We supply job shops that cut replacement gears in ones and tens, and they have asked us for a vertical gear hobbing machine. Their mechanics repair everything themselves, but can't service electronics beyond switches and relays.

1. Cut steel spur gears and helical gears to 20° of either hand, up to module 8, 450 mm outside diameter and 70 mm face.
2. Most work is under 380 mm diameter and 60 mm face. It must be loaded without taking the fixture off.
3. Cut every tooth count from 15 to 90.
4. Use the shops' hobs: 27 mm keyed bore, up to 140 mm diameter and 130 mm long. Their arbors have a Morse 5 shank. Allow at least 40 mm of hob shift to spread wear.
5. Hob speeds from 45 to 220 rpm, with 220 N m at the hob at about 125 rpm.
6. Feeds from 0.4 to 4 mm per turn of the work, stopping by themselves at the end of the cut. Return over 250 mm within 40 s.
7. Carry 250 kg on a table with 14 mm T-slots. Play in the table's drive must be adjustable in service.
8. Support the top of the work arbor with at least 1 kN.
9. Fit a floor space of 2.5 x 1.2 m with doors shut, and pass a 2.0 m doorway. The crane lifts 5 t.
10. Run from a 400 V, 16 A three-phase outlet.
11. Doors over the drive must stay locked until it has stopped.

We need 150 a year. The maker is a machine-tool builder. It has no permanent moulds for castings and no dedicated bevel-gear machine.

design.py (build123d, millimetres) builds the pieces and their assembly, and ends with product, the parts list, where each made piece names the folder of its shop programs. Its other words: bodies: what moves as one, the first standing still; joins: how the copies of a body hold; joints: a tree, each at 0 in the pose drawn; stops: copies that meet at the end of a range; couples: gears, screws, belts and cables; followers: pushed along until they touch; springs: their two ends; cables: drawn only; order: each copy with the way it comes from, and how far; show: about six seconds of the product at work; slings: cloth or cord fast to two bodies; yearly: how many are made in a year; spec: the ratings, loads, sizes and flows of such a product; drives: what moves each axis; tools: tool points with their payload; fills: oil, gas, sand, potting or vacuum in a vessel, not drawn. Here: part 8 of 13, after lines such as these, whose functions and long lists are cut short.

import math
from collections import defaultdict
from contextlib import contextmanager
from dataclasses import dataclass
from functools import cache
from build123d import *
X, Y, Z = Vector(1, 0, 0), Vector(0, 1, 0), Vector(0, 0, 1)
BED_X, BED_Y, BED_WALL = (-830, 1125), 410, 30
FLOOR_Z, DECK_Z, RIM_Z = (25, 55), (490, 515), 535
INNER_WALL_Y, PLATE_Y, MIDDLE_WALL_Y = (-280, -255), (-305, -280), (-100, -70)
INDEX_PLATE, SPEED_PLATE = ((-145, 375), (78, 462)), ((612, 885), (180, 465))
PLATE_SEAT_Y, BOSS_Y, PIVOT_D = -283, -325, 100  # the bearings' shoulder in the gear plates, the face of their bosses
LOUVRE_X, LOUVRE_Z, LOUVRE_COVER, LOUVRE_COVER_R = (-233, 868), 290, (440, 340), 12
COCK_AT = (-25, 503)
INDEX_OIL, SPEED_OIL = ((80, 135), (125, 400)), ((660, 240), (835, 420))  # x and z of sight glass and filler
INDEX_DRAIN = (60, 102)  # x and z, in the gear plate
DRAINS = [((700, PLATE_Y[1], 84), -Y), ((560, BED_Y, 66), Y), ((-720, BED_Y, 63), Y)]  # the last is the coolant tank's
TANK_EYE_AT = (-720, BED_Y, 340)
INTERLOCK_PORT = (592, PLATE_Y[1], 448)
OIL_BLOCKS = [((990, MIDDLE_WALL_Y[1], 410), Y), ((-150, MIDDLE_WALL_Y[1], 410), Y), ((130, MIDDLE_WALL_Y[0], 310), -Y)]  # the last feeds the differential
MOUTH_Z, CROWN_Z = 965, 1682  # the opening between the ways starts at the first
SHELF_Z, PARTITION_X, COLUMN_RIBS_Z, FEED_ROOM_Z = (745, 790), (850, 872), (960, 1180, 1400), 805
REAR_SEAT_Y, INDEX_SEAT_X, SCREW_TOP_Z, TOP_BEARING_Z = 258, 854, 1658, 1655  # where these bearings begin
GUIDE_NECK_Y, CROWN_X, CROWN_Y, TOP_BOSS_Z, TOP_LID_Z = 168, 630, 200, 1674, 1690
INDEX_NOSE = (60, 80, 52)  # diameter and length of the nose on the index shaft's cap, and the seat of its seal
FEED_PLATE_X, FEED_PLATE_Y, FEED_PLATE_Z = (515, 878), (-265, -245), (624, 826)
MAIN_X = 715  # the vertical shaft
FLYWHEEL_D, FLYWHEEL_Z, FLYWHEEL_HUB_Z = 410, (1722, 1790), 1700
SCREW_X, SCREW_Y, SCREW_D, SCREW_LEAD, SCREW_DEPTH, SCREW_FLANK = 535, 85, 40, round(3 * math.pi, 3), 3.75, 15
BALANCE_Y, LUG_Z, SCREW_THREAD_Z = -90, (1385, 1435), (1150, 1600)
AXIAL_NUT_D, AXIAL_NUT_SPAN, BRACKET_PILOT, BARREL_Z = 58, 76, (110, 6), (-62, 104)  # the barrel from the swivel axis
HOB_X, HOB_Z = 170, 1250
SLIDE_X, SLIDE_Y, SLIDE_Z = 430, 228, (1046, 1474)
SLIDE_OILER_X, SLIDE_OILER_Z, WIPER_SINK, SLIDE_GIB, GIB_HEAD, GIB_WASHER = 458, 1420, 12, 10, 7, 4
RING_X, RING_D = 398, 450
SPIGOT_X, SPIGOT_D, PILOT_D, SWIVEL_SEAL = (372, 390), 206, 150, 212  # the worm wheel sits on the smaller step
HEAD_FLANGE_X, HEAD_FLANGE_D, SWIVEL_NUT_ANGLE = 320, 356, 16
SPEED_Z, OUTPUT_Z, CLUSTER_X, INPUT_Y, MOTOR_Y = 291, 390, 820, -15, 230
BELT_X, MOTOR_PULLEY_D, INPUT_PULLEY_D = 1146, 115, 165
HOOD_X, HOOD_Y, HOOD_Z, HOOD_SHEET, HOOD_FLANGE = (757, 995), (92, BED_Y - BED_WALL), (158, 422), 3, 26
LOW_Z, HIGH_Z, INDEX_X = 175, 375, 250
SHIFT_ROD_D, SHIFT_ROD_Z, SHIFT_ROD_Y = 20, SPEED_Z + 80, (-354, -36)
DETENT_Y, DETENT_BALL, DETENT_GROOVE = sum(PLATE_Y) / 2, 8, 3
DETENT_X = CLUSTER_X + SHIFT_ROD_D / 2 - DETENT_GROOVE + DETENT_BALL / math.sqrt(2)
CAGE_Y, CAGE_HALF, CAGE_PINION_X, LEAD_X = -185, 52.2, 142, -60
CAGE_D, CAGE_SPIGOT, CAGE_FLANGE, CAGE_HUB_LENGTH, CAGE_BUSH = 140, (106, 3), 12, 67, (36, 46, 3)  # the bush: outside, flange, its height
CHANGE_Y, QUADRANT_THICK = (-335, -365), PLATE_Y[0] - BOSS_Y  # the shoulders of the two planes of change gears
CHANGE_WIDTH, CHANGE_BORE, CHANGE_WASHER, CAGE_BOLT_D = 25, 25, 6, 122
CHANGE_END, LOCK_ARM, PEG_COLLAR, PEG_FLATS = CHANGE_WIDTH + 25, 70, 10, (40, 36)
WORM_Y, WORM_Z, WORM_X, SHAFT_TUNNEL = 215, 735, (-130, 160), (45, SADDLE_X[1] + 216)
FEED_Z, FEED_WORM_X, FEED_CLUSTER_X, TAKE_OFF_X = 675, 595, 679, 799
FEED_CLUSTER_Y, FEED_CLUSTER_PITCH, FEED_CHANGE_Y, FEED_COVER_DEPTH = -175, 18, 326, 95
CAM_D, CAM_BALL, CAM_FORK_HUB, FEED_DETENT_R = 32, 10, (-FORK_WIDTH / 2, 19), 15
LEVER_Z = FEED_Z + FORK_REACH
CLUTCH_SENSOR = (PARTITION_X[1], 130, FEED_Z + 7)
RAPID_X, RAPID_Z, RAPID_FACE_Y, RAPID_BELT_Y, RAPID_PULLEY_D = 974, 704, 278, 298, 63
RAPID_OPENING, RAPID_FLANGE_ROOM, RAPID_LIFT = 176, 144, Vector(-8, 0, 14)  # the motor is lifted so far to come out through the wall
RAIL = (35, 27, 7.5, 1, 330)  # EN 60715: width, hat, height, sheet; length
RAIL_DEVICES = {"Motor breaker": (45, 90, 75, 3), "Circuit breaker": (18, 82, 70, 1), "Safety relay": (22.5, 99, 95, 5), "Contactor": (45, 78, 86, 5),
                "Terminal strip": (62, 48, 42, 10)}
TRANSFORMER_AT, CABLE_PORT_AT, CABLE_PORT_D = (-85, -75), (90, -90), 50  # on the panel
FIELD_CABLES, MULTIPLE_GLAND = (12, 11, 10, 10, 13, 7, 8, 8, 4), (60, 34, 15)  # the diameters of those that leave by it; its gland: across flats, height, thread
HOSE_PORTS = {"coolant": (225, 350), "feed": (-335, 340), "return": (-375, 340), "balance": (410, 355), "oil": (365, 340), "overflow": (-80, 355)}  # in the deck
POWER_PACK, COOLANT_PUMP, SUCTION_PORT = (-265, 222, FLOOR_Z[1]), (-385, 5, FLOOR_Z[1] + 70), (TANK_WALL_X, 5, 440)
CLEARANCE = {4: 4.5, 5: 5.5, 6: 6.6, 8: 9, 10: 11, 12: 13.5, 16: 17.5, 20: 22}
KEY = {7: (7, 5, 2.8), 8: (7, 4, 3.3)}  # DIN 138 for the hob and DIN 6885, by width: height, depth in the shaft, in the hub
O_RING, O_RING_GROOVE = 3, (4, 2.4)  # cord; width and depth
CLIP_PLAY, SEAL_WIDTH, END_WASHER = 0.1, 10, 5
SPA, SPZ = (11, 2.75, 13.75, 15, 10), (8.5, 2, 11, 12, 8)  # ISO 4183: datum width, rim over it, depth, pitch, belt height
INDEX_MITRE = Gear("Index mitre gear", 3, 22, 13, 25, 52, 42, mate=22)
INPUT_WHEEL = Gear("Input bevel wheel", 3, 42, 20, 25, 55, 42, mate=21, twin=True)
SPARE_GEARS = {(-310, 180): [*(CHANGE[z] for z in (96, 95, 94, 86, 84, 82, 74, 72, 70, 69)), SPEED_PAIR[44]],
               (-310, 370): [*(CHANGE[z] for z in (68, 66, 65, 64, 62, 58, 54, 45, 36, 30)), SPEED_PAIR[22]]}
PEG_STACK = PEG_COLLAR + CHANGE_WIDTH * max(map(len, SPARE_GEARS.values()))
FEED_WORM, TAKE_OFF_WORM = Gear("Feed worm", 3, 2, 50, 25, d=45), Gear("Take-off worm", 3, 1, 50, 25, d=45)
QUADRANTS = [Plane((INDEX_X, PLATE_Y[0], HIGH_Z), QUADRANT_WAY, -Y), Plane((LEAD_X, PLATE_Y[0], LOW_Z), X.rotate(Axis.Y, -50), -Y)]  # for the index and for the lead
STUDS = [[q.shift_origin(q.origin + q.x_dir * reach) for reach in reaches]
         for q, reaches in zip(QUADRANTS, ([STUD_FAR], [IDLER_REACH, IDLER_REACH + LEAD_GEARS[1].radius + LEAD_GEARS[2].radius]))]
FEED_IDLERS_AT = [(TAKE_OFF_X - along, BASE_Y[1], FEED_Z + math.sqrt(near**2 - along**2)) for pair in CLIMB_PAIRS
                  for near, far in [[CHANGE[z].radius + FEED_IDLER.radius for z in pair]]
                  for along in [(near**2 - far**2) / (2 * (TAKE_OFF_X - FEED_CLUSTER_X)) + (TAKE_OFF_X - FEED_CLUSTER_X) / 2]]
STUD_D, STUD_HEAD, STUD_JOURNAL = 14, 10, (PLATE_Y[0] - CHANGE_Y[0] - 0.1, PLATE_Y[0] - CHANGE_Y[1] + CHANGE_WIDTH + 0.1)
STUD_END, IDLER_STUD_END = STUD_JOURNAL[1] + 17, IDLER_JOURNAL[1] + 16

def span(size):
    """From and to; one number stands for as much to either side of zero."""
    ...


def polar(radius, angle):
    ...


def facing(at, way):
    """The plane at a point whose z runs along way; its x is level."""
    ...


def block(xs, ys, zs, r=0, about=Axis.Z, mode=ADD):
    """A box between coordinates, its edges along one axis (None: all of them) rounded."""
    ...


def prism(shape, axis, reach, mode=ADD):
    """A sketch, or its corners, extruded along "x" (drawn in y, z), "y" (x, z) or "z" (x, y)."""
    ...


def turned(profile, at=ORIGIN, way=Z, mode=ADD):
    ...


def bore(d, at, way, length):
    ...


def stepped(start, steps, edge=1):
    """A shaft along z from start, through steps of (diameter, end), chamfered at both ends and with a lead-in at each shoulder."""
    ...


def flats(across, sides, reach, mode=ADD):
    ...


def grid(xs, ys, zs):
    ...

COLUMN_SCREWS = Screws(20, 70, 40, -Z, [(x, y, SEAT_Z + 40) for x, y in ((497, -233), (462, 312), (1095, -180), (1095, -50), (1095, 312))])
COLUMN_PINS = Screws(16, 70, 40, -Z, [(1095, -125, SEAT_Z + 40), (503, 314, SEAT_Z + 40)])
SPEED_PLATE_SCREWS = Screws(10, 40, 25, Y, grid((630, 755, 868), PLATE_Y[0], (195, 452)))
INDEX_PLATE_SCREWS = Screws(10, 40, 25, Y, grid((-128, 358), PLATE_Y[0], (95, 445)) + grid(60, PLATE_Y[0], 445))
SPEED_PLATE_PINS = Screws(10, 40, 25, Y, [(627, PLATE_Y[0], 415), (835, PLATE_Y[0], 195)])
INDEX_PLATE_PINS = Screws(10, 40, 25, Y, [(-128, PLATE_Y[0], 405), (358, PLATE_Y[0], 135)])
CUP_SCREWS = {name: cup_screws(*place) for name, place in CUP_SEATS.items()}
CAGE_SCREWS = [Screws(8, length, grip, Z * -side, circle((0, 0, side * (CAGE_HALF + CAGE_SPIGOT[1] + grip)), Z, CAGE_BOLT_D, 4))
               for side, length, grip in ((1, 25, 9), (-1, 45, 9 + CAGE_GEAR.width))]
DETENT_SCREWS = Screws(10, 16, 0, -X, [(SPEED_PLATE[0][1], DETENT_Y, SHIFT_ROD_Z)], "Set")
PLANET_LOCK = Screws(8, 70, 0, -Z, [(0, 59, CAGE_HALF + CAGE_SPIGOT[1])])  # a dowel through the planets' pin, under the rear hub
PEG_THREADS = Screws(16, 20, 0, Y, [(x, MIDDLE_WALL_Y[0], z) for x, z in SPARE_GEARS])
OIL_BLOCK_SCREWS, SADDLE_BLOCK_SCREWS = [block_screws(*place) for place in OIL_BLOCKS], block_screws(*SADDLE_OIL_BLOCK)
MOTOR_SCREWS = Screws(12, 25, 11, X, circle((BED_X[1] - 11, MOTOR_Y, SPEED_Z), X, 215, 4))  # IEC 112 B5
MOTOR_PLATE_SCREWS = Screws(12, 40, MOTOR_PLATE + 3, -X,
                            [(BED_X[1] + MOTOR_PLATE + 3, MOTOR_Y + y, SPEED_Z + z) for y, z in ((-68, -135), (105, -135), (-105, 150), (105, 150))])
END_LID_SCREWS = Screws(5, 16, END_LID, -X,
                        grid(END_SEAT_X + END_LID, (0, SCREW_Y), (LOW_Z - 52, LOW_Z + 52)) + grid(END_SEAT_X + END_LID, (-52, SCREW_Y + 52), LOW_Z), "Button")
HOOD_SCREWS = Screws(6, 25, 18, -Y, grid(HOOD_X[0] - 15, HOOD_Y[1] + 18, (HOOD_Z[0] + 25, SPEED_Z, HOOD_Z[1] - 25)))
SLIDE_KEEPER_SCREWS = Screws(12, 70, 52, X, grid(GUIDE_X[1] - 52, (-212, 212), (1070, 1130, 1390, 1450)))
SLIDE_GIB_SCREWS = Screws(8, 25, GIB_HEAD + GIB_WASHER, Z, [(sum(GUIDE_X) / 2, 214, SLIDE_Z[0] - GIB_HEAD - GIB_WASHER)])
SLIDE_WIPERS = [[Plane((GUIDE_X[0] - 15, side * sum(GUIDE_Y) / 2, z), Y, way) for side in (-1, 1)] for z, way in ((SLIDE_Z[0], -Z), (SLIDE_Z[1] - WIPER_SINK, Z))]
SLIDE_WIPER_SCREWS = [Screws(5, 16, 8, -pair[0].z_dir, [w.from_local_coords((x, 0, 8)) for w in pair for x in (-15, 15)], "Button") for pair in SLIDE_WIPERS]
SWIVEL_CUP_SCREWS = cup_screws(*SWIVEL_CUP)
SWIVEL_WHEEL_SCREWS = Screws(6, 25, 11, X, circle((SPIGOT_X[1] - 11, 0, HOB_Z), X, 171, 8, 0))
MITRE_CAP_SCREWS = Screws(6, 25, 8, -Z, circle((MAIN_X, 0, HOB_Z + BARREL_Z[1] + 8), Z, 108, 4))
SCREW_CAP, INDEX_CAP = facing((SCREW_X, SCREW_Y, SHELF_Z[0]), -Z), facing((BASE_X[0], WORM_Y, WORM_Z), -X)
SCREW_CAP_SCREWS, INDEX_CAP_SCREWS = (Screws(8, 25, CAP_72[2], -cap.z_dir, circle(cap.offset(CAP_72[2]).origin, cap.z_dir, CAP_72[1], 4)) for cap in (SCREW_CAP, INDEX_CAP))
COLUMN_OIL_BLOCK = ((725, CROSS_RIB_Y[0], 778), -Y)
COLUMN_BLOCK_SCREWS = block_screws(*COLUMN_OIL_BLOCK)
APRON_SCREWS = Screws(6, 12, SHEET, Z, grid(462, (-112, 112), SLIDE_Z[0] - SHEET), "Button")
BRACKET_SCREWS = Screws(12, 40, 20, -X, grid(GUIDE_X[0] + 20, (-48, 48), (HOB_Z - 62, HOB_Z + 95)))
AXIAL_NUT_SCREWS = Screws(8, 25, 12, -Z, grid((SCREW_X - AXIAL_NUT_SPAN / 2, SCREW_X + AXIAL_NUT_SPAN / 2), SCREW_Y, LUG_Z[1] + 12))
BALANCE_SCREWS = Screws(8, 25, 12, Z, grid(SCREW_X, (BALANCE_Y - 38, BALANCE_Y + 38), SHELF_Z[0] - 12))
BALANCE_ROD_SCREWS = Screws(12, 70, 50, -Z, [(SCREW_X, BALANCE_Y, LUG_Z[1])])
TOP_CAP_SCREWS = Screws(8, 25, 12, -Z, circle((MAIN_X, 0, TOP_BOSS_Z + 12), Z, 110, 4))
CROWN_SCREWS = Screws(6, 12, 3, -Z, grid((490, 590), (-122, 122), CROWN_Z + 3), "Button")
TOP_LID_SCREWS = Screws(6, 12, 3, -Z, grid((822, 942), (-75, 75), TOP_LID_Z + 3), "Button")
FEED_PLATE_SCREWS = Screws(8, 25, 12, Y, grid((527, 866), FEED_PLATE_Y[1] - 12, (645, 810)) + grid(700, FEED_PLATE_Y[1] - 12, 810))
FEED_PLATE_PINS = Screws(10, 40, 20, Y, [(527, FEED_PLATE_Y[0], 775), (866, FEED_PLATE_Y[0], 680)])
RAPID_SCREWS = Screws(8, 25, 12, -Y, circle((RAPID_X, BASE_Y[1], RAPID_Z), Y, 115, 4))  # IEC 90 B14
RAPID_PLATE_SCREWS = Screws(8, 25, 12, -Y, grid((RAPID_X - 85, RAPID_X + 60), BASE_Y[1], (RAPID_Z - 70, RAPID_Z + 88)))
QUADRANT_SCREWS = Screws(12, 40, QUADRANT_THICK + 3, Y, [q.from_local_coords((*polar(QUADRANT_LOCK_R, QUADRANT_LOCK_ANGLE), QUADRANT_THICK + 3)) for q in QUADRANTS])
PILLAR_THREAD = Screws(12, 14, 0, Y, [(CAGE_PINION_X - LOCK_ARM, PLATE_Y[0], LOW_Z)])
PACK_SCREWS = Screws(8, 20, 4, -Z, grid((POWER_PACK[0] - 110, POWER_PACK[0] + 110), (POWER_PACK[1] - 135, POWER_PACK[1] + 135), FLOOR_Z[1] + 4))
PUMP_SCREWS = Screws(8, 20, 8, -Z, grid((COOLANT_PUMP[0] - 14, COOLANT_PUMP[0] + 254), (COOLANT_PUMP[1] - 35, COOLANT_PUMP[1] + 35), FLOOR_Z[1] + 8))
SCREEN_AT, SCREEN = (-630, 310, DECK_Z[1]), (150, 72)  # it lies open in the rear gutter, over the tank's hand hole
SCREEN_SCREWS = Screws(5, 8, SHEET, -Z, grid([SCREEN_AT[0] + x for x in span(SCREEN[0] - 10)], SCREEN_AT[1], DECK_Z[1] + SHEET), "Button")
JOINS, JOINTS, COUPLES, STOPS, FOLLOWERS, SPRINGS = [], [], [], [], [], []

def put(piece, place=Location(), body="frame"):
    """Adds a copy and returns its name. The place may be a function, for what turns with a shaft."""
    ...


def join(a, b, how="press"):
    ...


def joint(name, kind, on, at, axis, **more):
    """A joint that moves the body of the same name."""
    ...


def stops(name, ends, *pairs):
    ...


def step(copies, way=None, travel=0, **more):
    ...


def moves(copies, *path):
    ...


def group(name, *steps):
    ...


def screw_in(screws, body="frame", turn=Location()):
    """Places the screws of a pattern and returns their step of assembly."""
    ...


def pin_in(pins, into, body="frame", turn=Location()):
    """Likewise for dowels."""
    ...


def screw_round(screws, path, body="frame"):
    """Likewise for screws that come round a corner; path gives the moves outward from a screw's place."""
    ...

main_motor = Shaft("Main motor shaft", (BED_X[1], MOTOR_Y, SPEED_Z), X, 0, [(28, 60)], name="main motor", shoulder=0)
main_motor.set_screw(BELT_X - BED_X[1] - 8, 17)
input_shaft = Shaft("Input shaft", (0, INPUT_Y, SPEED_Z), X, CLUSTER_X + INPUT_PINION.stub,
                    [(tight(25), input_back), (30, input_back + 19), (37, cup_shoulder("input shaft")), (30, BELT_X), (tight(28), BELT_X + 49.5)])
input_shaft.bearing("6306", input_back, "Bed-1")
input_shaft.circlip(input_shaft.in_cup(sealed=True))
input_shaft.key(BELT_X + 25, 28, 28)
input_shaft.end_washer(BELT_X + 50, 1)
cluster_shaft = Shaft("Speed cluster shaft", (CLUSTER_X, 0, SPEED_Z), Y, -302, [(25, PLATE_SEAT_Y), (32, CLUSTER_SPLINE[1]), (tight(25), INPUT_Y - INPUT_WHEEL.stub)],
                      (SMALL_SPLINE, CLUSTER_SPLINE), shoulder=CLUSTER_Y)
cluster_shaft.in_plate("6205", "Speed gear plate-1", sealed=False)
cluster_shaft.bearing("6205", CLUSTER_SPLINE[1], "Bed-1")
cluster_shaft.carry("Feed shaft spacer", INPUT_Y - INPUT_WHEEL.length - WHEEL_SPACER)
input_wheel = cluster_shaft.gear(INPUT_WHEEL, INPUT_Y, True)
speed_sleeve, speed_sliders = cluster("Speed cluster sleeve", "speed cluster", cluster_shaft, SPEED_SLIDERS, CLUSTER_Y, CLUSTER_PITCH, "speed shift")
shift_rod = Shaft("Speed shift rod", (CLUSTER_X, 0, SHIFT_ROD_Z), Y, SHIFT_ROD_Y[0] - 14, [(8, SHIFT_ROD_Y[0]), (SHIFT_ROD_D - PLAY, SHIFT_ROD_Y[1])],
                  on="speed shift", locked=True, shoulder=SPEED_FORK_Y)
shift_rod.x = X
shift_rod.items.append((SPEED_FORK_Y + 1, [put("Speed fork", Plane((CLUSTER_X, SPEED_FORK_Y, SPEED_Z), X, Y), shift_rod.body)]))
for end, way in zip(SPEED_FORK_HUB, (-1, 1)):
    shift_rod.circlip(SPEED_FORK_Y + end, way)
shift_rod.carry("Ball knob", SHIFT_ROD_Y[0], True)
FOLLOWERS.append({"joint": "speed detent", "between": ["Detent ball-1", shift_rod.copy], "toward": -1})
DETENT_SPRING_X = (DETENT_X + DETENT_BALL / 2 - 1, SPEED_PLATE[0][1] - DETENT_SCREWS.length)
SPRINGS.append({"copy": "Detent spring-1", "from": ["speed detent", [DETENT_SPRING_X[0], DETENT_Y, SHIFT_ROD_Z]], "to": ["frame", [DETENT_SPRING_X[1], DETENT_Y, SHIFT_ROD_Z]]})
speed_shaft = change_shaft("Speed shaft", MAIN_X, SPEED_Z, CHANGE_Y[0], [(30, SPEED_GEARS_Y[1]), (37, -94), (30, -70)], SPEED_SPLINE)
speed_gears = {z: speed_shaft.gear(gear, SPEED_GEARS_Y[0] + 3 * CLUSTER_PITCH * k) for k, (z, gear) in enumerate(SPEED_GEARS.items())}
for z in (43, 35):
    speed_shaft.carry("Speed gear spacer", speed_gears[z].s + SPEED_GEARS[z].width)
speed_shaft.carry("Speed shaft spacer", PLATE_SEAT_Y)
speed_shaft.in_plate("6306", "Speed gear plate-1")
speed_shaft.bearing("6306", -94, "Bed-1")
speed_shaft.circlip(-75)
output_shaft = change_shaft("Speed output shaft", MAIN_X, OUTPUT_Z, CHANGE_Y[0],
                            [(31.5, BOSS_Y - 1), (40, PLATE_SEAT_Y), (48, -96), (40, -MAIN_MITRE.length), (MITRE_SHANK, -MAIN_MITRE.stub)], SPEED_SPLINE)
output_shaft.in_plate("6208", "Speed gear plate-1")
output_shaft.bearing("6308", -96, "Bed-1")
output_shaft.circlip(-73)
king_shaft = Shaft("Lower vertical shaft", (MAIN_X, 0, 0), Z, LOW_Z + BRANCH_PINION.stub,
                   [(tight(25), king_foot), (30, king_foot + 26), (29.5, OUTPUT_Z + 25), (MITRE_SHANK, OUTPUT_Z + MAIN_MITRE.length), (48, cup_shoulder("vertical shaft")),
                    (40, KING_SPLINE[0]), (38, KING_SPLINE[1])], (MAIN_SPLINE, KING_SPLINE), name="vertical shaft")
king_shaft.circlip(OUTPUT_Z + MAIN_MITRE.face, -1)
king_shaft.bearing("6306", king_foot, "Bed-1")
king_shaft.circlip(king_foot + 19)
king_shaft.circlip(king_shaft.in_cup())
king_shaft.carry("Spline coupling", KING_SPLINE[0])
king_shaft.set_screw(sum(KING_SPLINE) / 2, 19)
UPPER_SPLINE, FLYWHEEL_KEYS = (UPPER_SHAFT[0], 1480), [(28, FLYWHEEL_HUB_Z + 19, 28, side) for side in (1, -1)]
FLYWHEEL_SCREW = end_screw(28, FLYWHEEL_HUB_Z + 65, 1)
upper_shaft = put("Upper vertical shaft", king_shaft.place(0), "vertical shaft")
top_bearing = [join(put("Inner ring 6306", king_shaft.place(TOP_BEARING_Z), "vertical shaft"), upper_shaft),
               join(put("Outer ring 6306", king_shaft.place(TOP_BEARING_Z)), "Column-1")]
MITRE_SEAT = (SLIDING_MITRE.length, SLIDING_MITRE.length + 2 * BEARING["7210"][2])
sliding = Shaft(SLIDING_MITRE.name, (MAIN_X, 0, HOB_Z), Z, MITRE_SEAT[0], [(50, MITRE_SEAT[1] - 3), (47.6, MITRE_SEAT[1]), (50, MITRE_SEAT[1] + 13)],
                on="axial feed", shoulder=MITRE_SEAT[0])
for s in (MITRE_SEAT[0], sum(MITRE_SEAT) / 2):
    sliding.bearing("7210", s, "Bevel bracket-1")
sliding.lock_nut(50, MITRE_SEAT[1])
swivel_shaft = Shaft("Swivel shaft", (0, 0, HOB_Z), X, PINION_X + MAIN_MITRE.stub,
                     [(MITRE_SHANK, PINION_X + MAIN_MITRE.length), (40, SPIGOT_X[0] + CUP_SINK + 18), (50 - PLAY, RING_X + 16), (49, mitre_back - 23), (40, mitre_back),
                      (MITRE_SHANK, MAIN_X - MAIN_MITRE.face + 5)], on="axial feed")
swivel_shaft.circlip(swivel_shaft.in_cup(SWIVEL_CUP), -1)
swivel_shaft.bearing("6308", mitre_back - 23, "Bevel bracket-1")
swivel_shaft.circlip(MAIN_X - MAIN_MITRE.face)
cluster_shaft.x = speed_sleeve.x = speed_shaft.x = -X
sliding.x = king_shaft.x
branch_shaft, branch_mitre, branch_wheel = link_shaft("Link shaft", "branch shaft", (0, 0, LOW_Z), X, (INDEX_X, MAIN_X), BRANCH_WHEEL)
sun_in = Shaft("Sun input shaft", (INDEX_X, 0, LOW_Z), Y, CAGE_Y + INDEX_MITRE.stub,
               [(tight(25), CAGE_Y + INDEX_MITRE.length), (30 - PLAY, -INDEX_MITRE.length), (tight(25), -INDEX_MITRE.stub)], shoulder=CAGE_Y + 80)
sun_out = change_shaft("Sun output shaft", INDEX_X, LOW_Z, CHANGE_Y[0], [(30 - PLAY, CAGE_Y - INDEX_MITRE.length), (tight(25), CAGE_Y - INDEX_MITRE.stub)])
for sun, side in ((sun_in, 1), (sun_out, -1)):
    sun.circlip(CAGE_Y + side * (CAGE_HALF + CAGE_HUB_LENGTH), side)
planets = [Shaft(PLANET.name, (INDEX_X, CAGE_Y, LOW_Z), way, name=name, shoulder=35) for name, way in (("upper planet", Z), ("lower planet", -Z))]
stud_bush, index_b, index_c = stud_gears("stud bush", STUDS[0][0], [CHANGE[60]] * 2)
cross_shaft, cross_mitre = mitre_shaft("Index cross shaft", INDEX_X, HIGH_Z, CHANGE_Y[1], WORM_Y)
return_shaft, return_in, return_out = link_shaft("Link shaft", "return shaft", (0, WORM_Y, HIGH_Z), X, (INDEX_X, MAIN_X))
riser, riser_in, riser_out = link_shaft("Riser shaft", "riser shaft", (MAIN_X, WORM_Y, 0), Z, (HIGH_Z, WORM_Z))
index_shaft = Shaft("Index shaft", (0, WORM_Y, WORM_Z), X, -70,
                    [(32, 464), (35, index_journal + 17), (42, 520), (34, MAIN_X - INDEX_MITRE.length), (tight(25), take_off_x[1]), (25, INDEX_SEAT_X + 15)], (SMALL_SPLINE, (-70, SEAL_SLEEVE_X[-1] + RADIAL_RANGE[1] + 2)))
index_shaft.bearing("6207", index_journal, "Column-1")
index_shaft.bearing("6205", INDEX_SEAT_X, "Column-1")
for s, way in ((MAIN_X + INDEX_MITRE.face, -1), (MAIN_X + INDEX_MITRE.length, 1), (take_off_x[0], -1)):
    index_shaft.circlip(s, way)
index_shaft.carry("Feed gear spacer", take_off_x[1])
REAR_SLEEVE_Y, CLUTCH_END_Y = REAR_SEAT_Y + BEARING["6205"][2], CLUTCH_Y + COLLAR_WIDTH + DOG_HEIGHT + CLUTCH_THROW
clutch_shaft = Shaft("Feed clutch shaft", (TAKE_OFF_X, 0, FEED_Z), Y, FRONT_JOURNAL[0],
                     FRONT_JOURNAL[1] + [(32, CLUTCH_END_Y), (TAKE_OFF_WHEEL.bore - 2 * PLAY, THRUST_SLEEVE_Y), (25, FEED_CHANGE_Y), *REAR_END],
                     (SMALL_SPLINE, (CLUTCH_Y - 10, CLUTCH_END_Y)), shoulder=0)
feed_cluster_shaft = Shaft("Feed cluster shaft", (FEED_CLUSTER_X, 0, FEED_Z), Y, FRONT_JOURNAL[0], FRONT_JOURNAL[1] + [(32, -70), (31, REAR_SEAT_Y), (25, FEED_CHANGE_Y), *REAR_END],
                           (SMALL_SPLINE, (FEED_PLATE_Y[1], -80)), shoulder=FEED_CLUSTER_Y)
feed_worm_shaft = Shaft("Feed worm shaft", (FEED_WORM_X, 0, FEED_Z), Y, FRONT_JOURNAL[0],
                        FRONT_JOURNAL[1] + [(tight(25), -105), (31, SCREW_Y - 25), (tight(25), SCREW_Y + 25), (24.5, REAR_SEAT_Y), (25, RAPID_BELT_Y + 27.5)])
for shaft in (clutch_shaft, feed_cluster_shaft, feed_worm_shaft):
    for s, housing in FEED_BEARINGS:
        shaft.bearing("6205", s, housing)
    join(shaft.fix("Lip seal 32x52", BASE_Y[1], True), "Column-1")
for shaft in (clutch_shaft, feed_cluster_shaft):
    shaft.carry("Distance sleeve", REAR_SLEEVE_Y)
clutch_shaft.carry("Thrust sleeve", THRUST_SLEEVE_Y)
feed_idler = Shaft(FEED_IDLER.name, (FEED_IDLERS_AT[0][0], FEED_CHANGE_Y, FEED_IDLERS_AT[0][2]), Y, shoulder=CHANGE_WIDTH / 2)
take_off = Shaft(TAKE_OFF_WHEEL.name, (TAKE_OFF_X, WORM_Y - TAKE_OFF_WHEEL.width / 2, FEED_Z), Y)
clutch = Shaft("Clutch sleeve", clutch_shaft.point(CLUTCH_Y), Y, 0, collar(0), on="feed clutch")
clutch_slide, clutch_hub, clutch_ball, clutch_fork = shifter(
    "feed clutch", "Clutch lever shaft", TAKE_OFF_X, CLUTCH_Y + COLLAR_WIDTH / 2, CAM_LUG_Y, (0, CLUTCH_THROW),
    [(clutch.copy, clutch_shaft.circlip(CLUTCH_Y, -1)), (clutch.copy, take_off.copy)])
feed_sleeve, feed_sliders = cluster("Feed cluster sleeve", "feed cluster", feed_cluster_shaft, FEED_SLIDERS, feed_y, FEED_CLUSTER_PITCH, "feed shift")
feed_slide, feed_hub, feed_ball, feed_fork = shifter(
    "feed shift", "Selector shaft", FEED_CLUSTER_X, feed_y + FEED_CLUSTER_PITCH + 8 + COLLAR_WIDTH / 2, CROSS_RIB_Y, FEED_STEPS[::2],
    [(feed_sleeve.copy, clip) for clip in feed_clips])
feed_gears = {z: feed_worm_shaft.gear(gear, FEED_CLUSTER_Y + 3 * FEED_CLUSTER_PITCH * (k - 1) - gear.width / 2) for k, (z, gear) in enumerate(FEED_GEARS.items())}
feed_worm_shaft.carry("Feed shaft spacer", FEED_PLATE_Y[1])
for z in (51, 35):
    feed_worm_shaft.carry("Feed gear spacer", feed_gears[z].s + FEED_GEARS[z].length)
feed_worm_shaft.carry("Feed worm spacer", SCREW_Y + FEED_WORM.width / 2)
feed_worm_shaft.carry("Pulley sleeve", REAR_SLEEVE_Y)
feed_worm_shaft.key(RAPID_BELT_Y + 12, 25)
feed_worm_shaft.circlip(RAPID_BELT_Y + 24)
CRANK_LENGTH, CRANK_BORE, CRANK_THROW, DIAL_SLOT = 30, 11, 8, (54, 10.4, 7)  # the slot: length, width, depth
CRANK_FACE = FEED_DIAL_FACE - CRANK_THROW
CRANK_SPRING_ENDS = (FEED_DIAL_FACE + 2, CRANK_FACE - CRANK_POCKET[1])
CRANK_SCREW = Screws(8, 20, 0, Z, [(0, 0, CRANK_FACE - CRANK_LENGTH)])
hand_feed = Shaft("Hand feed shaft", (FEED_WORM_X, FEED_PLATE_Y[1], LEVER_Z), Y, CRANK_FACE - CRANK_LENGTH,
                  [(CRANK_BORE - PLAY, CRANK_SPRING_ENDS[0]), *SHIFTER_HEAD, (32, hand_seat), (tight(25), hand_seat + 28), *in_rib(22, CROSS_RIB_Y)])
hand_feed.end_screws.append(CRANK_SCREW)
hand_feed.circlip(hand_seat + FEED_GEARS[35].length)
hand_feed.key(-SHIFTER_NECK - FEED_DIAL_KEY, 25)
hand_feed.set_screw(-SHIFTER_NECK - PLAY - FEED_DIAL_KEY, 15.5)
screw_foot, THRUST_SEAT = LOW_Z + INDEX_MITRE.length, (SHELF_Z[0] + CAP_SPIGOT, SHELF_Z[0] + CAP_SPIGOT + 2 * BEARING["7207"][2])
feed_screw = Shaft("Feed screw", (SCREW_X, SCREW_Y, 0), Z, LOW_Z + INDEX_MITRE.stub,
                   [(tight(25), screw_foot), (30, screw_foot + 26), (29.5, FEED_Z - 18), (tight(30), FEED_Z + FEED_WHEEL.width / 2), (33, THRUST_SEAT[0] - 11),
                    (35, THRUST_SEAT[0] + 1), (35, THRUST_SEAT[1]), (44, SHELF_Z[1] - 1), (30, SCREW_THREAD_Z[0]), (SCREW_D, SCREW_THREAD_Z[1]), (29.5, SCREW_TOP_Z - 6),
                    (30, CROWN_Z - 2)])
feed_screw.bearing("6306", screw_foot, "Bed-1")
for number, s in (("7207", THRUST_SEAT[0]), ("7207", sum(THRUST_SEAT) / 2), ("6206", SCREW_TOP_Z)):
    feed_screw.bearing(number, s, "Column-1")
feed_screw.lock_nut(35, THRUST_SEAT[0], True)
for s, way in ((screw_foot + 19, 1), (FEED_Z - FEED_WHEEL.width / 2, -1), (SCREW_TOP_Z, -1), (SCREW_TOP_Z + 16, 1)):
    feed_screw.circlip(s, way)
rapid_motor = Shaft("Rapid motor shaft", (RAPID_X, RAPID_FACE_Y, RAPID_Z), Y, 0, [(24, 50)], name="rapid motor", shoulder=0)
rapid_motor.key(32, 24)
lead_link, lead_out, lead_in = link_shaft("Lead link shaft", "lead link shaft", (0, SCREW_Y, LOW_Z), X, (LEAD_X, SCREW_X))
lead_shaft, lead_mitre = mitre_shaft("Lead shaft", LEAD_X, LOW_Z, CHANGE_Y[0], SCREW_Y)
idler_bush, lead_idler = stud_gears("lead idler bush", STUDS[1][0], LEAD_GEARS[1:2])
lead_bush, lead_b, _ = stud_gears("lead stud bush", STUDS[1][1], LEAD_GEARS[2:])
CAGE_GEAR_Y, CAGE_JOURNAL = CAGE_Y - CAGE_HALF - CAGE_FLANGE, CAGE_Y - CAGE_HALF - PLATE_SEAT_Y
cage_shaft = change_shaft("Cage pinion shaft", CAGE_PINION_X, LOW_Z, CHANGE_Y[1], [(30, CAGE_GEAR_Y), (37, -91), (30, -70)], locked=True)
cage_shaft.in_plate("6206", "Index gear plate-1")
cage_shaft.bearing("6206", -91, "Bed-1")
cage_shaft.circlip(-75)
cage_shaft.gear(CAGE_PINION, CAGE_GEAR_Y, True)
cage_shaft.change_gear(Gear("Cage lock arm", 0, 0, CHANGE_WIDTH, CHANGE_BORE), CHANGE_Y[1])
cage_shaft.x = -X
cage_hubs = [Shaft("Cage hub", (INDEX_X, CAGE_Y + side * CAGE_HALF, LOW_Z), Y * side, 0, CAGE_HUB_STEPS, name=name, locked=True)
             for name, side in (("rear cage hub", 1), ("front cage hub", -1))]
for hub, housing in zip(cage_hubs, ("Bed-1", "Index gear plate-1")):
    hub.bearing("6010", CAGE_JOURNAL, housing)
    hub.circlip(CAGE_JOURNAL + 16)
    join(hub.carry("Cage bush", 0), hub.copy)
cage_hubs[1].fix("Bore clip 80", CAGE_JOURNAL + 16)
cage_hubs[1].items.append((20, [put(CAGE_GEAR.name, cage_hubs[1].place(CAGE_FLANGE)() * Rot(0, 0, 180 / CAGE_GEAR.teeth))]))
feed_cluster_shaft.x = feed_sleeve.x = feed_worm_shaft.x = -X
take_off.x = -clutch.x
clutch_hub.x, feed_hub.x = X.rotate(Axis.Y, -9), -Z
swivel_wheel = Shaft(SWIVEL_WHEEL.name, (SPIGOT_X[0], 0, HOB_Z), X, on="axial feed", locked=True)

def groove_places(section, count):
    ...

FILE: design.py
def make_mounting_rail():
    width, hat, height, sheet, length = RAIL
    half = [(hat / 2, 0), (hat / 2, height - sheet), (width / 2, height - sheet), (width / 2, height), (hat / 2 - sheet, height), (hat / 2 - sheet, sheet)]
    with BuildPart() as rail:
        prism(half + [(-y, z) for y, z in half[::-1]], "x", length / 2)
        bore(CLEARANCE[5], grid((-155, 155), 0, 0), Z, sheet)
    return rail.part


def rail_device(name):
    """It stands on the rail's face, with a catch behind each edge."""
    width, height, depth, poles = RAIL_DEVICES[name]
    edge, sheet = RAIL[0] / 2, RAIL[3]
    with BuildPart() as device:
        block((0, width), height / 2, (0, 0.65 * depth))
        block((0, width), min(22.5, height / 4), (0, depth), 2, Axis.X)
        for side in (-1, 1):
            prism([(side * y, z) for y, z in ((edge, 0), (edge, -sheet), (edge - 0.5, -sheet), (edge + 0.5, -4), (edge + 1.5, -4), (edge + 1.5, 0))], "x", (0, width))
        bore(4, grid([width * (k + 0.5) / poles for k in range(poles)], span(height / 2 - 6), 0.65 * depth), -Z, 8)
    return device.part


def make_motor_breaker():
    return rail_device("Motor breaker")


def make_circuit_breaker():
    return rail_device("Circuit breaker")


def make_safety_relay():
    return rail_device("Safety relay")


def make_contactor():
    return rail_device("Contactor")


def make_terminal_strip():
    return rail_device("Terminal strip")


def make_transformer():
    with BuildPart() as transformer:
        block(55, 60, (0, 2), 4)
        block(60, 22, (2, 102))
        block(38, 42, (24, 80), 10)
        bore(CLEARANCE[5], grid((-45, 45), (-52, 52), 0), Z, 2)
    return transformer.part


def make_cable_gland():
    with BuildPart() as gland:
        stepped(-10, [(22, 1), (24, 26)], 2)
        flats(27, 6, (0, 5))
        bore(14, (0, 0, -10), Z, 36)
    return gland.part


def gland_hole(k):
    """Eight lie round a ninth, thick and thin by turns."""
    return polar(15, 45 * (2, 4, 5, 6, 0, 1, 3, 7)[k]) if k < 8 else (0, 0)


def make_multiple_gland():
    """Its rubber insert seals and grips each cable between the oiled column and the cabinet."""
    across, height, length = MULTIPLE_GLAND
    with BuildPart() as gland:
        stepped(-length, [(CABLE_PORT_D, 1), (across - 4, height)], 2)
        for reach in ((0, 7), (height - 16, height - 4)):
            flats(across, 6, reach)
        for k, d in enumerate(FIELD_CABLES):
            bore(d, (*gland_hole(k), -length), Z, length + height)
    return gland.part


def make_lever_knob():
    with BuildPart() as knob:
        turned([(6, 0), (10, 0), (18, 62, 12), (0, 62), (0, 22), (6, 22)])
    return knob.part


# ---------------------------------------------------------------- placing and order of assembly
SADDLE, SLIDE, HEAD, TAIL, TABLE, SPINDLE = "radial feed", "axial feed", "head swivel", "tailstock", "table", "hob spindle"
CLAMPS = ("front clamp", "rear clamp", "beam clamp", "tail clamp")
HOME = Location()


def fit(piece, way, travel, place=HOME, body="frame"):
    """Places a copy and returns its step of assembly."""
    return step(put(piece, place, body), way, travel)


def fit_all(piece, way, travel, places, body="frame", into=None, how="press"):
    copies = [put(piece, place, body) for place in places]
    if into:
        for copy in copies:
            join(copy, into, how)
    return step(copies, way, travel)


def insert(shaft, way, travel, low=-1e4, high=1e4, **more):
    """A shaft is built up aside and goes in as one."""
    return [shaft.built(low, high), step("@" + shaft.name, way, travel, **more)]


def with_sleeve(shaft, sleeve, fork, low=-1e4, high=1e4, way=Y):
    """A splined shaft with its sliding gears and their fork."""
    on = [sleeve.built(), step("@" + sleeve.name, way, shaft.steps[-1][1] - sleeve.at.Y + 5)] if sleeve.items else [step(sleeve.copy, way, 270)]
    return group(shaft.name, step(shaft.copy), *on, *shaft.fit(low, high), *fork)


def differential():
    centre = facing((INDEX_X, CAGE_Y, LOW_Z), Y)
    steps = [step(put("Differential cage", centre))]
    for planet in planets:
        bush = fit_all("Planet bush", planet.axis, 20, [planet.place(0)], planet.body, planet.copy)
        steps += [group(planet.name, step(planet.copy), bush), step("@" + planet.name, Y, 95)]
    steps += [fit("Planet pin", Z, 150, Pos(centre.origin)), pin_in(PLANET_LOCK, "Differential cage-1", turn=centre.location)]
    for hub, sun, screws in zip(cage_hubs, (sun_in, sun_out), CAGE_SCREWS):
        hub_end = hub.point(CAGE_HUB_LENGTH).Y
        steps += [*insert(sun, hub.axis, 45, CAGE_Y - CAGE_HALF, CAGE_Y + CAGE_HALF), *insert(hub, hub.axis, 160, high=CAGE_JOURNAL),
                  screw_in(screws, turn=centre.location), *sun.fit(hub_end - 3, hub_end + 3)]
    return group("differential", *steps, *cage_hubs[0].fit(CAGE_JOURNAL), *sun_in.fit(-INDEX_MITRE.length))


def in_cup(shaft, travel, last=1e4):
    """A shaft goes in with its cup; what sits beyond last would hide the cup's screws, and has to follow them."""
    return [*insert(shaft, shaft.axis, travel, high=last), screw_in(CUP_SCREWS[shaft.name])]


def oil_fittings(glass, filler):
    return [fit(piece, -Y, 16, facing((x, PLATE_Y[0], z), -Y)) for piece, (x, z) in (("Oil eye", glass), ("Filler plug", filler))]

def speed_gearbox():
    inside, last_gear, (detent, spring) = PLATE_SEAT_Y, speed_gears[43].s + 8, (facing((x, DETENT_Y, SHIFT_ROD_Z), X) for x in (DETENT_X, DETENT_SPRING_X[0]))
    wheel_key = INPUT_Y - INPUT_WHEEL.length + 15
    return [
        *insert(output_shaft, -Y, 420, inside), *insert(speed_shaft, -Y, 380, last_gear),
        with_sleeve(cluster_shaft, speed_sleeve, insert(shift_rod, Z, 40, inside), inside, wheel_key), step("@" + cluster_shaft.name, -Y, 400),
        moves(input_wheel.copy, Y * 31, X * 8, Y * 500), *cluster_shaft.fit(wheel_key)[1:], *speed_shaft.fit(inside, last_gear),
        *in_cup(input_shaft, 300, BELT_X), *input_shaft.fit(BELT_X),
        fit("Speed gear plate", -Y, 150), pin_in(SPEED_PLATE_PINS, "Bed-1"), screw_in(SPEED_PLATE_SCREWS),
        *(s for shaft in (cluster_shaft, shift_rod) for s in shaft.fit(high=inside)),
        *(s for reach in ((BOSS_Y, inside), (-1e4, BOSS_Y)) for shaft in (speed_shaft, output_shaft) for s in shaft.fit(*reach)),
        *(moves(put(piece, place, body), X * (SPEED_PLATE[0][1] + 6 - place.origin.X), Y * -50, Z * -60, X * -60, Y * -90)
          for piece, place, body in (("Detent ball", detent, "speed detent"), ("Detent spring", spring, "frame"))),
        *screw_round(DETENT_SCREWS, lambda p: (X * 20, Y * -50, Z * -60, X * -60, Y * -90)), *oil_fittings(*SPEED_OIL),
    ]


def index_gearbox():
    inside, shafts, front_hub = PLATE_SEAT_Y, (cage_shaft, cross_shaft, lead_shaft), cage_hubs[1]
    steps = [differential(), step("@differential", -Y, 420), *(s for shaft in shafts for s in insert(shaft, -Y, 640, inside)),
             fit("Index gear plate", -Y, 150), pin_in(INDEX_PLATE_PINS, "Bed-1"), screw_in(INDEX_PLATE_SCREWS),
             *(s for shaft in shafts for s in shaft.fit(BOSS_Y, inside)), *front_hub.fit(CAGE_JOURNAL), *sun_out.fit(BOSS_Y, BOSS_Y + SEAL_WIDTH), *oil_fittings(*INDEX_OIL),
             fit("Drain plug", -Y, 16, facing((INDEX_DRAIN[0], PLATE_Y[0], INDEX_DRAIN[1]), -Y)),
             fit("Lock pillar", -Y, 20, facing(PILLAR_THREAD.points[0], -Y)), *cage_shaft.fit(high=BOSS_Y)]
    for name, quadrant, studs in zip(("index quadrant", "lead quadrant"), QUADRANTS, STUDS):
        steps += [group(name, step(put("Quadrant", quadrant)), fit_all("Quadrant stud", Y, 110, studs), fit_all("Stud nut", -Y, 90, [stud.offset(QUADRANT_THICK) for stud in studs])),
                  moves("@" + name, Y * -30, Z * 12, Y * -110)]
    steps += [fit_all("Large washer M12", -Y, 10, [facing(p, Y) for p in QUADRANT_SCREWS.points]), screw_in(QUADRANT_SCREWS)]
    steps += [*sun_out.fit(high=BOSS_Y), *lead_shaft.fit(high=BOSS_Y)]
    for bush, stud in zip((stud_bush, idler_bush, lead_bush), STUDS[0] + STUDS[1]):
        end = stud.offset(STUD_JOURNAL[1])
        steps += [*insert(bush, -Y, 100), fit("End washer M10", -Y, 25, end), fit("Nut M10", -Y, 25, end.offset(END_WASHER)), fit("Grease nipple", -Y, 10, stud.offset(STUD_END))]
    return steps + cross_shaft.fit(high=BOSS_Y)


def spare_gears():
    steps = []
    for at, gears in zip(PEG_THREADS.points, SPARE_GEARS.values()):
        peg = facing(at, -Y)
        steps += [fit("Gear peg", -Y, 340, peg), *(fit(gear.name, -Y, 320, peg.offset(PEG_COLLAR + k * CHANGE_WIDTH)) for k, gear in enumerate(gears)),
                  fit("Change gear washer", -Y, 30, peg.offset(PEG_STACK)), fit("Nut M16", -Y, 25, peg.offset(PEG_STACK + CHANGE_WASHER))]
    return steps


def bed_steps():
    wheel_seat = branch_shaft.keyseats[-1][1] + 1
    wheel, *fastening = branch_shaft.fit(wheel_seat)
    return [
        step(put("Bed")),
        *in_cup(lead_link, 1200), *in_cup(branch_shaft, 900, wheel_seat), moves(wheel["put"], X * 150, Y * 200, Z * (LOUVRE_Z - LOW_Z), Y * 300), *fastening,
        *in_cup(return_shaft, 900), *in_cup(king_shaft, 450), *in_cup(riser, 260),
        fit("End lid", X, 30), screw_in(END_LID_SCREWS),
        *(fit("Drain plug", way, 16, facing(at, way)) for at, way in DRAINS), fit("Oil eye", Y, 16, facing(TANK_EYE_AT, Y)),
        *(s for place, screws in zip(OIL_BLOCKS, OIL_BLOCK_SCREWS) for s in (fit("Oil block", place[1], 20, facing(*place)), screw_in(screws))),
        *speed_gearbox(), *index_gearbox(), *spare_gears(),
        moves(put("Motor hood"), Y * -5, X * (HOOD_FLANGE + 3), Y * 320), screw_in(HOOD_SCREWS),
        group("main motor", step([put("Main motor", facing(main_motor.at, X)), main_motor.copy]), *main_motor.fit(), fit("Motor plate", X, 90),
              *screw_round(MOTOR_SCREWS, lambda p: (X * -30, Z * (p.Z - SPEED_Z)))),
        step("@main motor", X, 360), fit_all("Large washer M12", X, 10, [facing(p, -X) for p in MOTOR_PLATE_SCREWS.points]), screw_in(MOTOR_PLATE_SCREWS),
        step([put("Main belt", Plane(input_shaft.point(BELT_X + groove), Y, X)) for groove in groove_places(SPA, 3)], in_place="wound"),
        moves(put("Coolant pump", facing(COOLANT_PUMP, X)), (0, 0, 150), (0, 500, 0)), *screw_round(PUMP_SCREWS, lambda p: (Z * 200, Y * 520)),
        moves(put("Power pack", Pos(POWER_PACK)), (10, 0, 90), (0, 380, 0)), *screw_round(PACK_SCREWS, lambda p: (Z * 320, Y * 400)),
        fit("Chip screen", Z, 150, Pos(SCREEN_AT)), screw_in(SCREEN_SCREWS), radial_stop,
        fit("Drain cock", -X, 20, facing((BED_X[0], *COCK_AT), -X)), fit_all("Cable gland", Z, 150, [Pos(x, y, DECK_Z[1]) for x, y in HOSE_PORTS.values()]),
        fit("Cable gland", -Y, 15, facing(INTERLOCK_PORT, -Y)),
    ]


def hob_slide_unit():
    return group(
        "hob slide", step(put("Hob slide", HOME, SLIDE)),
        *(step(put("Swivel nut", facing((RING_X, 0, HOB_Z), X).location * Rot(0, 0, angle), HEAD), X, 120,
               turn={"at": [RING_X, 0, HOB_Z], "axis": list(X), "angle": 90 - angle - SWIVEL_NUT_ANGLE / 4}) for angle in (-45, 225, 45, 135)),
        fit("Bevel bracket", X, 30, HOME, SLIDE), *screw_round(BRACKET_SCREWS, lambda p: (X * 55, Y * 5 * p.Y), SLIDE),
        fit("Axial nut", Z, 60, facing((SCREW_X, SCREW_Y, LUG_Z[1]), -Z), SLIDE), screw_in(AXIAL_NUT_SCREWS, SLIDE),
        *sliding.fit(high=MITRE_SEAT[1]), step(sliding.copy, -Z, 190), *sliding.fit(MITRE_SEAT[1]),
        fit("Mitre bearing cap", Z, 30, Pos(sliding.point(BARREL_Z[1])), SLIDE), screw_in(MITRE_CAP_SCREWS, SLIDE),
        step(swivel_wheel.copy, -X, 25), screw_in(SWIVEL_WHEEL_SCREWS, SLIDE), *insert(swivel_shaft, -X, 340), screw_in(SWIVEL_CUP_SCREWS, SLIDE),
        fit(f"O-ring {SWIVEL_SEAL}", -X, 90, facing((RING_X + O_RING_GROOVE[1] / 2, 0, HOB_Z), X), SLIDE),
        fit("Gib washer", -Z, 20, facing(Vector(SLIDE_GIB_SCREWS.points[0]) + Z * SLIDE_GIB_SCREWS.grip, -Z), SLIDE),
        fit("Slide gib", -Z, 450, HOME, SLIDE), screw_in(SLIDE_GIB_SCREWS, SLIDE), fit("Slide apron", -Z, 40, HOME, SLIDE), screw_in(APRON_SCREWS, SLIDE),
        *(s for pair, screws in zip(SLIDE_WIPERS, SLIDE_WIPER_SCREWS) for s in (fit_all("Way wiper", -screws.way, 20, pair, SLIDE), screw_in(screws, SLIDE))),
        *(fit("Oil nipple", Y * side, 12, facing((SLIDE_OILER_X, side * SLIDE_Y, SLIDE_OILER_Z), Y * side), SLIDE) for side in (-1, 1)))


def column_unit():
    flipped, nut = Pos(0, 0, sum(SLIDE_Z)) * Rot(180, 0, 0), THRUST_SEAT[0] - 10
    return group(
        "column", step(put("Column")),
        *(moves(shaft.fit(REAR_SEAT_Y, REAR_SLEEVE_Y)[0]["put"], Y * -30, Z * -120) for shaft in (feed_worm_shaft, feed_cluster_shaft, clutch_shaft)),
        fit("Oil block", -Y, 220, facing(*COLUMN_OIL_BLOCK)),
        *screw_round(COLUMN_BLOCK_SCREWS, lambda p: (Y * -220,)),
        hob_slide_unit(), step("@hob slide", -X, 340),
        fit("Slide keeper", -Y, 40, HOME, SLIDE), fit("Slide keeper", Y, 40, flipped, SLIDE), screw_in(SLIDE_KEEPER_SCREWS, SLIDE),
        step([put("Balance cylinder", Pos(SCREW_X, BALANCE_Y, SHELF_Z[0] - 12)), put("Balance rod", Pos(SCREW_X, BALANCE_Y, LUG_Z[0]), SLIDE)], -Z, 780),
        screw_in(BALANCE_SCREWS), *screw_round(BALANCE_ROD_SCREWS, lambda p: (Z * 115, X * -250), SLIDE),
        *insert(feed_screw, -Z, 1080, nut, MOUTH_Z), fit("Bearing cap 72", -Z, 560, SCREW_CAP), *screw_round(SCREW_CAP_SCREWS, lambda p: (Z * -150,)),
        *feed_screw.fit(high=nut), *feed_screw.fit(MOUTH_Z), fit("Crown lid", Z, 20), screw_in(CROWN_SCREWS),
        *insert(index_shaft, -X, 400), fit("Index shaft cap", -X, 560, INDEX_CAP),
        fit_all("Lip seal 32x52", -X, 560, [facing(INDEX_CAP.offset(INDEX_NOSE[1]).origin, X)], into="Index shaft cap-1"), screw_in(INDEX_CAP_SCREWS))


def feed_detent(slide, hub):
    """A sprung ball in the feed plate, which drops into the seats of a cam's journal."""
    name, centre = f"{hub.name} detent", Vector(hub.at.X, sum(FEED_PLATE_Y) / 2, LEVER_Z + FEED_DETENT_R)
    foot, head = (centre + Z * (x - DETENT_X) for x in DETENT_SPRING_X)
    ball, spring = put("Detent ball", Pos(centre), name), put("Detent spring", Pos(foot))
    joint(name, "slide", "frame", centre, Z, range=[0, 1.5])
    slide["holds_by"] = hub.joint["holds_by"] = [ball, hub.copy]
    FOLLOWERS.append({"joint": name, "between": [ball, hub.copy], "toward": -1})
    SPRINGS.append({"copy": spring, "from": [name, list(foot)], "to": ["frame", list(head)]})
    return step(ball, Z, 80), step(spring, Z, 75), fit("Set screw M10x16", Z, 40, Pos(head + Z * DETENT_SCREWS.length))


def crank_dog():
    name, (foot, head) = "crank dog", CRANK_SPRING_ENDS
    sleeve, spring = put("Crank dog", hand_feed.place(CRANK_FACE, True), name), put("Crank spring", hand_feed.place(foot, True), hand_feed.body)
    screw = screw_in(CRANK_SCREW, hand_feed.body, hand_feed.place(0)())
    joint(name, "slide", "frame", hand_feed.point(CRANK_FACE - CRANK_LENGTH / 2), Y, range=[0, CRANK_THROW])
    stops(name, (0, CRANK_THROW), (sleeve, *screw["put"]), (sleeve, "Feed dial-1"))
    SPRINGS.append({"copy": spring, "from": [hand_feed.body, list(hand_feed.point(foot))], "to": [name, list(hand_feed.point(head))]})
    return step(spring, -Y, 50), step(sleeve, -Y, 45), screw


def feed_box():
    worm_lead, last_gear = math.pi * FEED_WORM.module * FEED_WORM.teeth, feed_gears[51].s + 10
    idler_end = facing(feed_idler.point(CHANGE_WIDTH + 0.1), Y)
    return [
        *insert(feed_worm_shaft, -Y, 600, last_gear, REAR_SEAT_Y, lead=worm_lead, at=list(feed_worm_shaft.at)),
        with_sleeve(feed_cluster_shaft, feed_sleeve, feed_fork, high=REAR_SEAT_Y, way=-Y), step("@" + feed_cluster_shaft.name, -Y, 650),
        step(clutch_shaft.fit(WORM_Y, REAR_SEAT_Y)[0]["put"], -Y, 560), moves(take_off.copy, Z * -8, X * -10, Y * -560),
        with_sleeve(clutch_shaft, clutch, clutch_fork, high=WORM_Y), step("@" + clutch_shaft.name, -Y, 650),
        *insert(hand_feed, -Y, 220, 0), *feed_worm_shaft.fit(high=last_gear),
        *(s for shaft in (feed_cluster_shaft, clutch_shaft, feed_worm_shaft) for s in shaft.fit(REAR_SLEEVE_Y, FEED_CHANGE_Y)),
        fit_all("Sill seal", -Y, 30, [HOME], into="Bed-1", how="glue"), fit("Feed plate", -Y, 90), pin_in(FEED_PLATE_PINS, "Column-1"), screw_in(FEED_PLATE_SCREWS),
        *feed_detent(feed_slide, feed_hub), *feed_detent(clutch_slide, clutch_hub),
        *hand_feed.fit(high=0), *crank_dog(), *feed_hub.fit(), *clutch_hub.fit(), fit("Feed idler stud", Y, 25, facing(FEED_IDLERS_AT[0], Y)),
        step(put("Rapid belt", Plane(feed_worm_shaft.point(RAPID_BELT_Y + groove_places(SPZ, 1)[0]), (RAPID_X - FEED_WORM_X, 0, RAPID_Z - FEED_Z), Y)), in_place="wound"),
        *feed_cluster_shaft.fit(FEED_CHANGE_Y), *clutch_shaft.fit(FEED_CHANGE_Y),
        step(feed_idler.copy, Y, 60), fit("End washer M10", Y, 25, idler_end), fit("Nut M10", Y, 25, idler_end.offset(END_WASHER)),
        fit("Grease nipple", Y, 10, facing(FEED_IDLERS_AT[0], Y).offset(IDLER_STUD_END)),
    ]

def column_steps():
    king, top, body = king_shaft.place, FLYWHEEL_HUB_Z + 65, king_shaft.body
    return [
        column_unit(), step("@column", Z, 450), pin_in(COLUMN_PINS, "Bed-1"), *screw_round(COLUMN_SCREWS, lambda p: (Z * 75, X * 100 if p.X > MAIN_X else Y * p.Y)),
        moves(put("Clutch sensor", facing(CLUTCH_SENSOR, X)), X * 60, Y * 300),
        group("rapid motor", step([put("Rapid motor", facing(rapid_motor.at, Y)), rapid_motor.copy]), fit("Rapid motor plate", Y, 60, facing(rapid_motor.at, Y)),
              screw_in(RAPID_SCREWS), *rapid_motor.fit()),
        moves("@rapid motor", Y * 14, RAPID_LIFT, Y * 330), screw_in(RAPID_PLATE_SCREWS), *feed_box(),
        step(upper_shaft, Z, 1120), step(top_bearing, Z, 145), fit("Flywheel sleeve", Z, 125, king(TOP_BOSS_Z), body),
        fit("Top bearing cap", Z, 125, Pos(MAIN_X, 0, TOP_BOSS_Z)), screw_in(TOP_CAP_SCREWS),
        fit_all("Lip seal 40x62", Z, 110, [facing((MAIN_X, 0, TOP_BOSS_Z + 23), -Z)], into="Top bearing cap-1"), fit("Top lid", Z, 20), screw_in(TOP_LID_SCREWS),
        *(fit(f"Key 8x{length}", king_shaft.x * side, 6, king(z, out=side * (d / 2 - KEY[8][1])), body) for d, z, length, side in FLYWHEEL_KEYS),
        fit_all("Flywheel", Z, 100, [king(FLYWHEEL_HUB_Z)], body, upper_shaft),
        fit("End washer M10", Z, 40, king(top), body), screw_in(FLYWHEEL_SCREW, body, king(0)()),
    ]
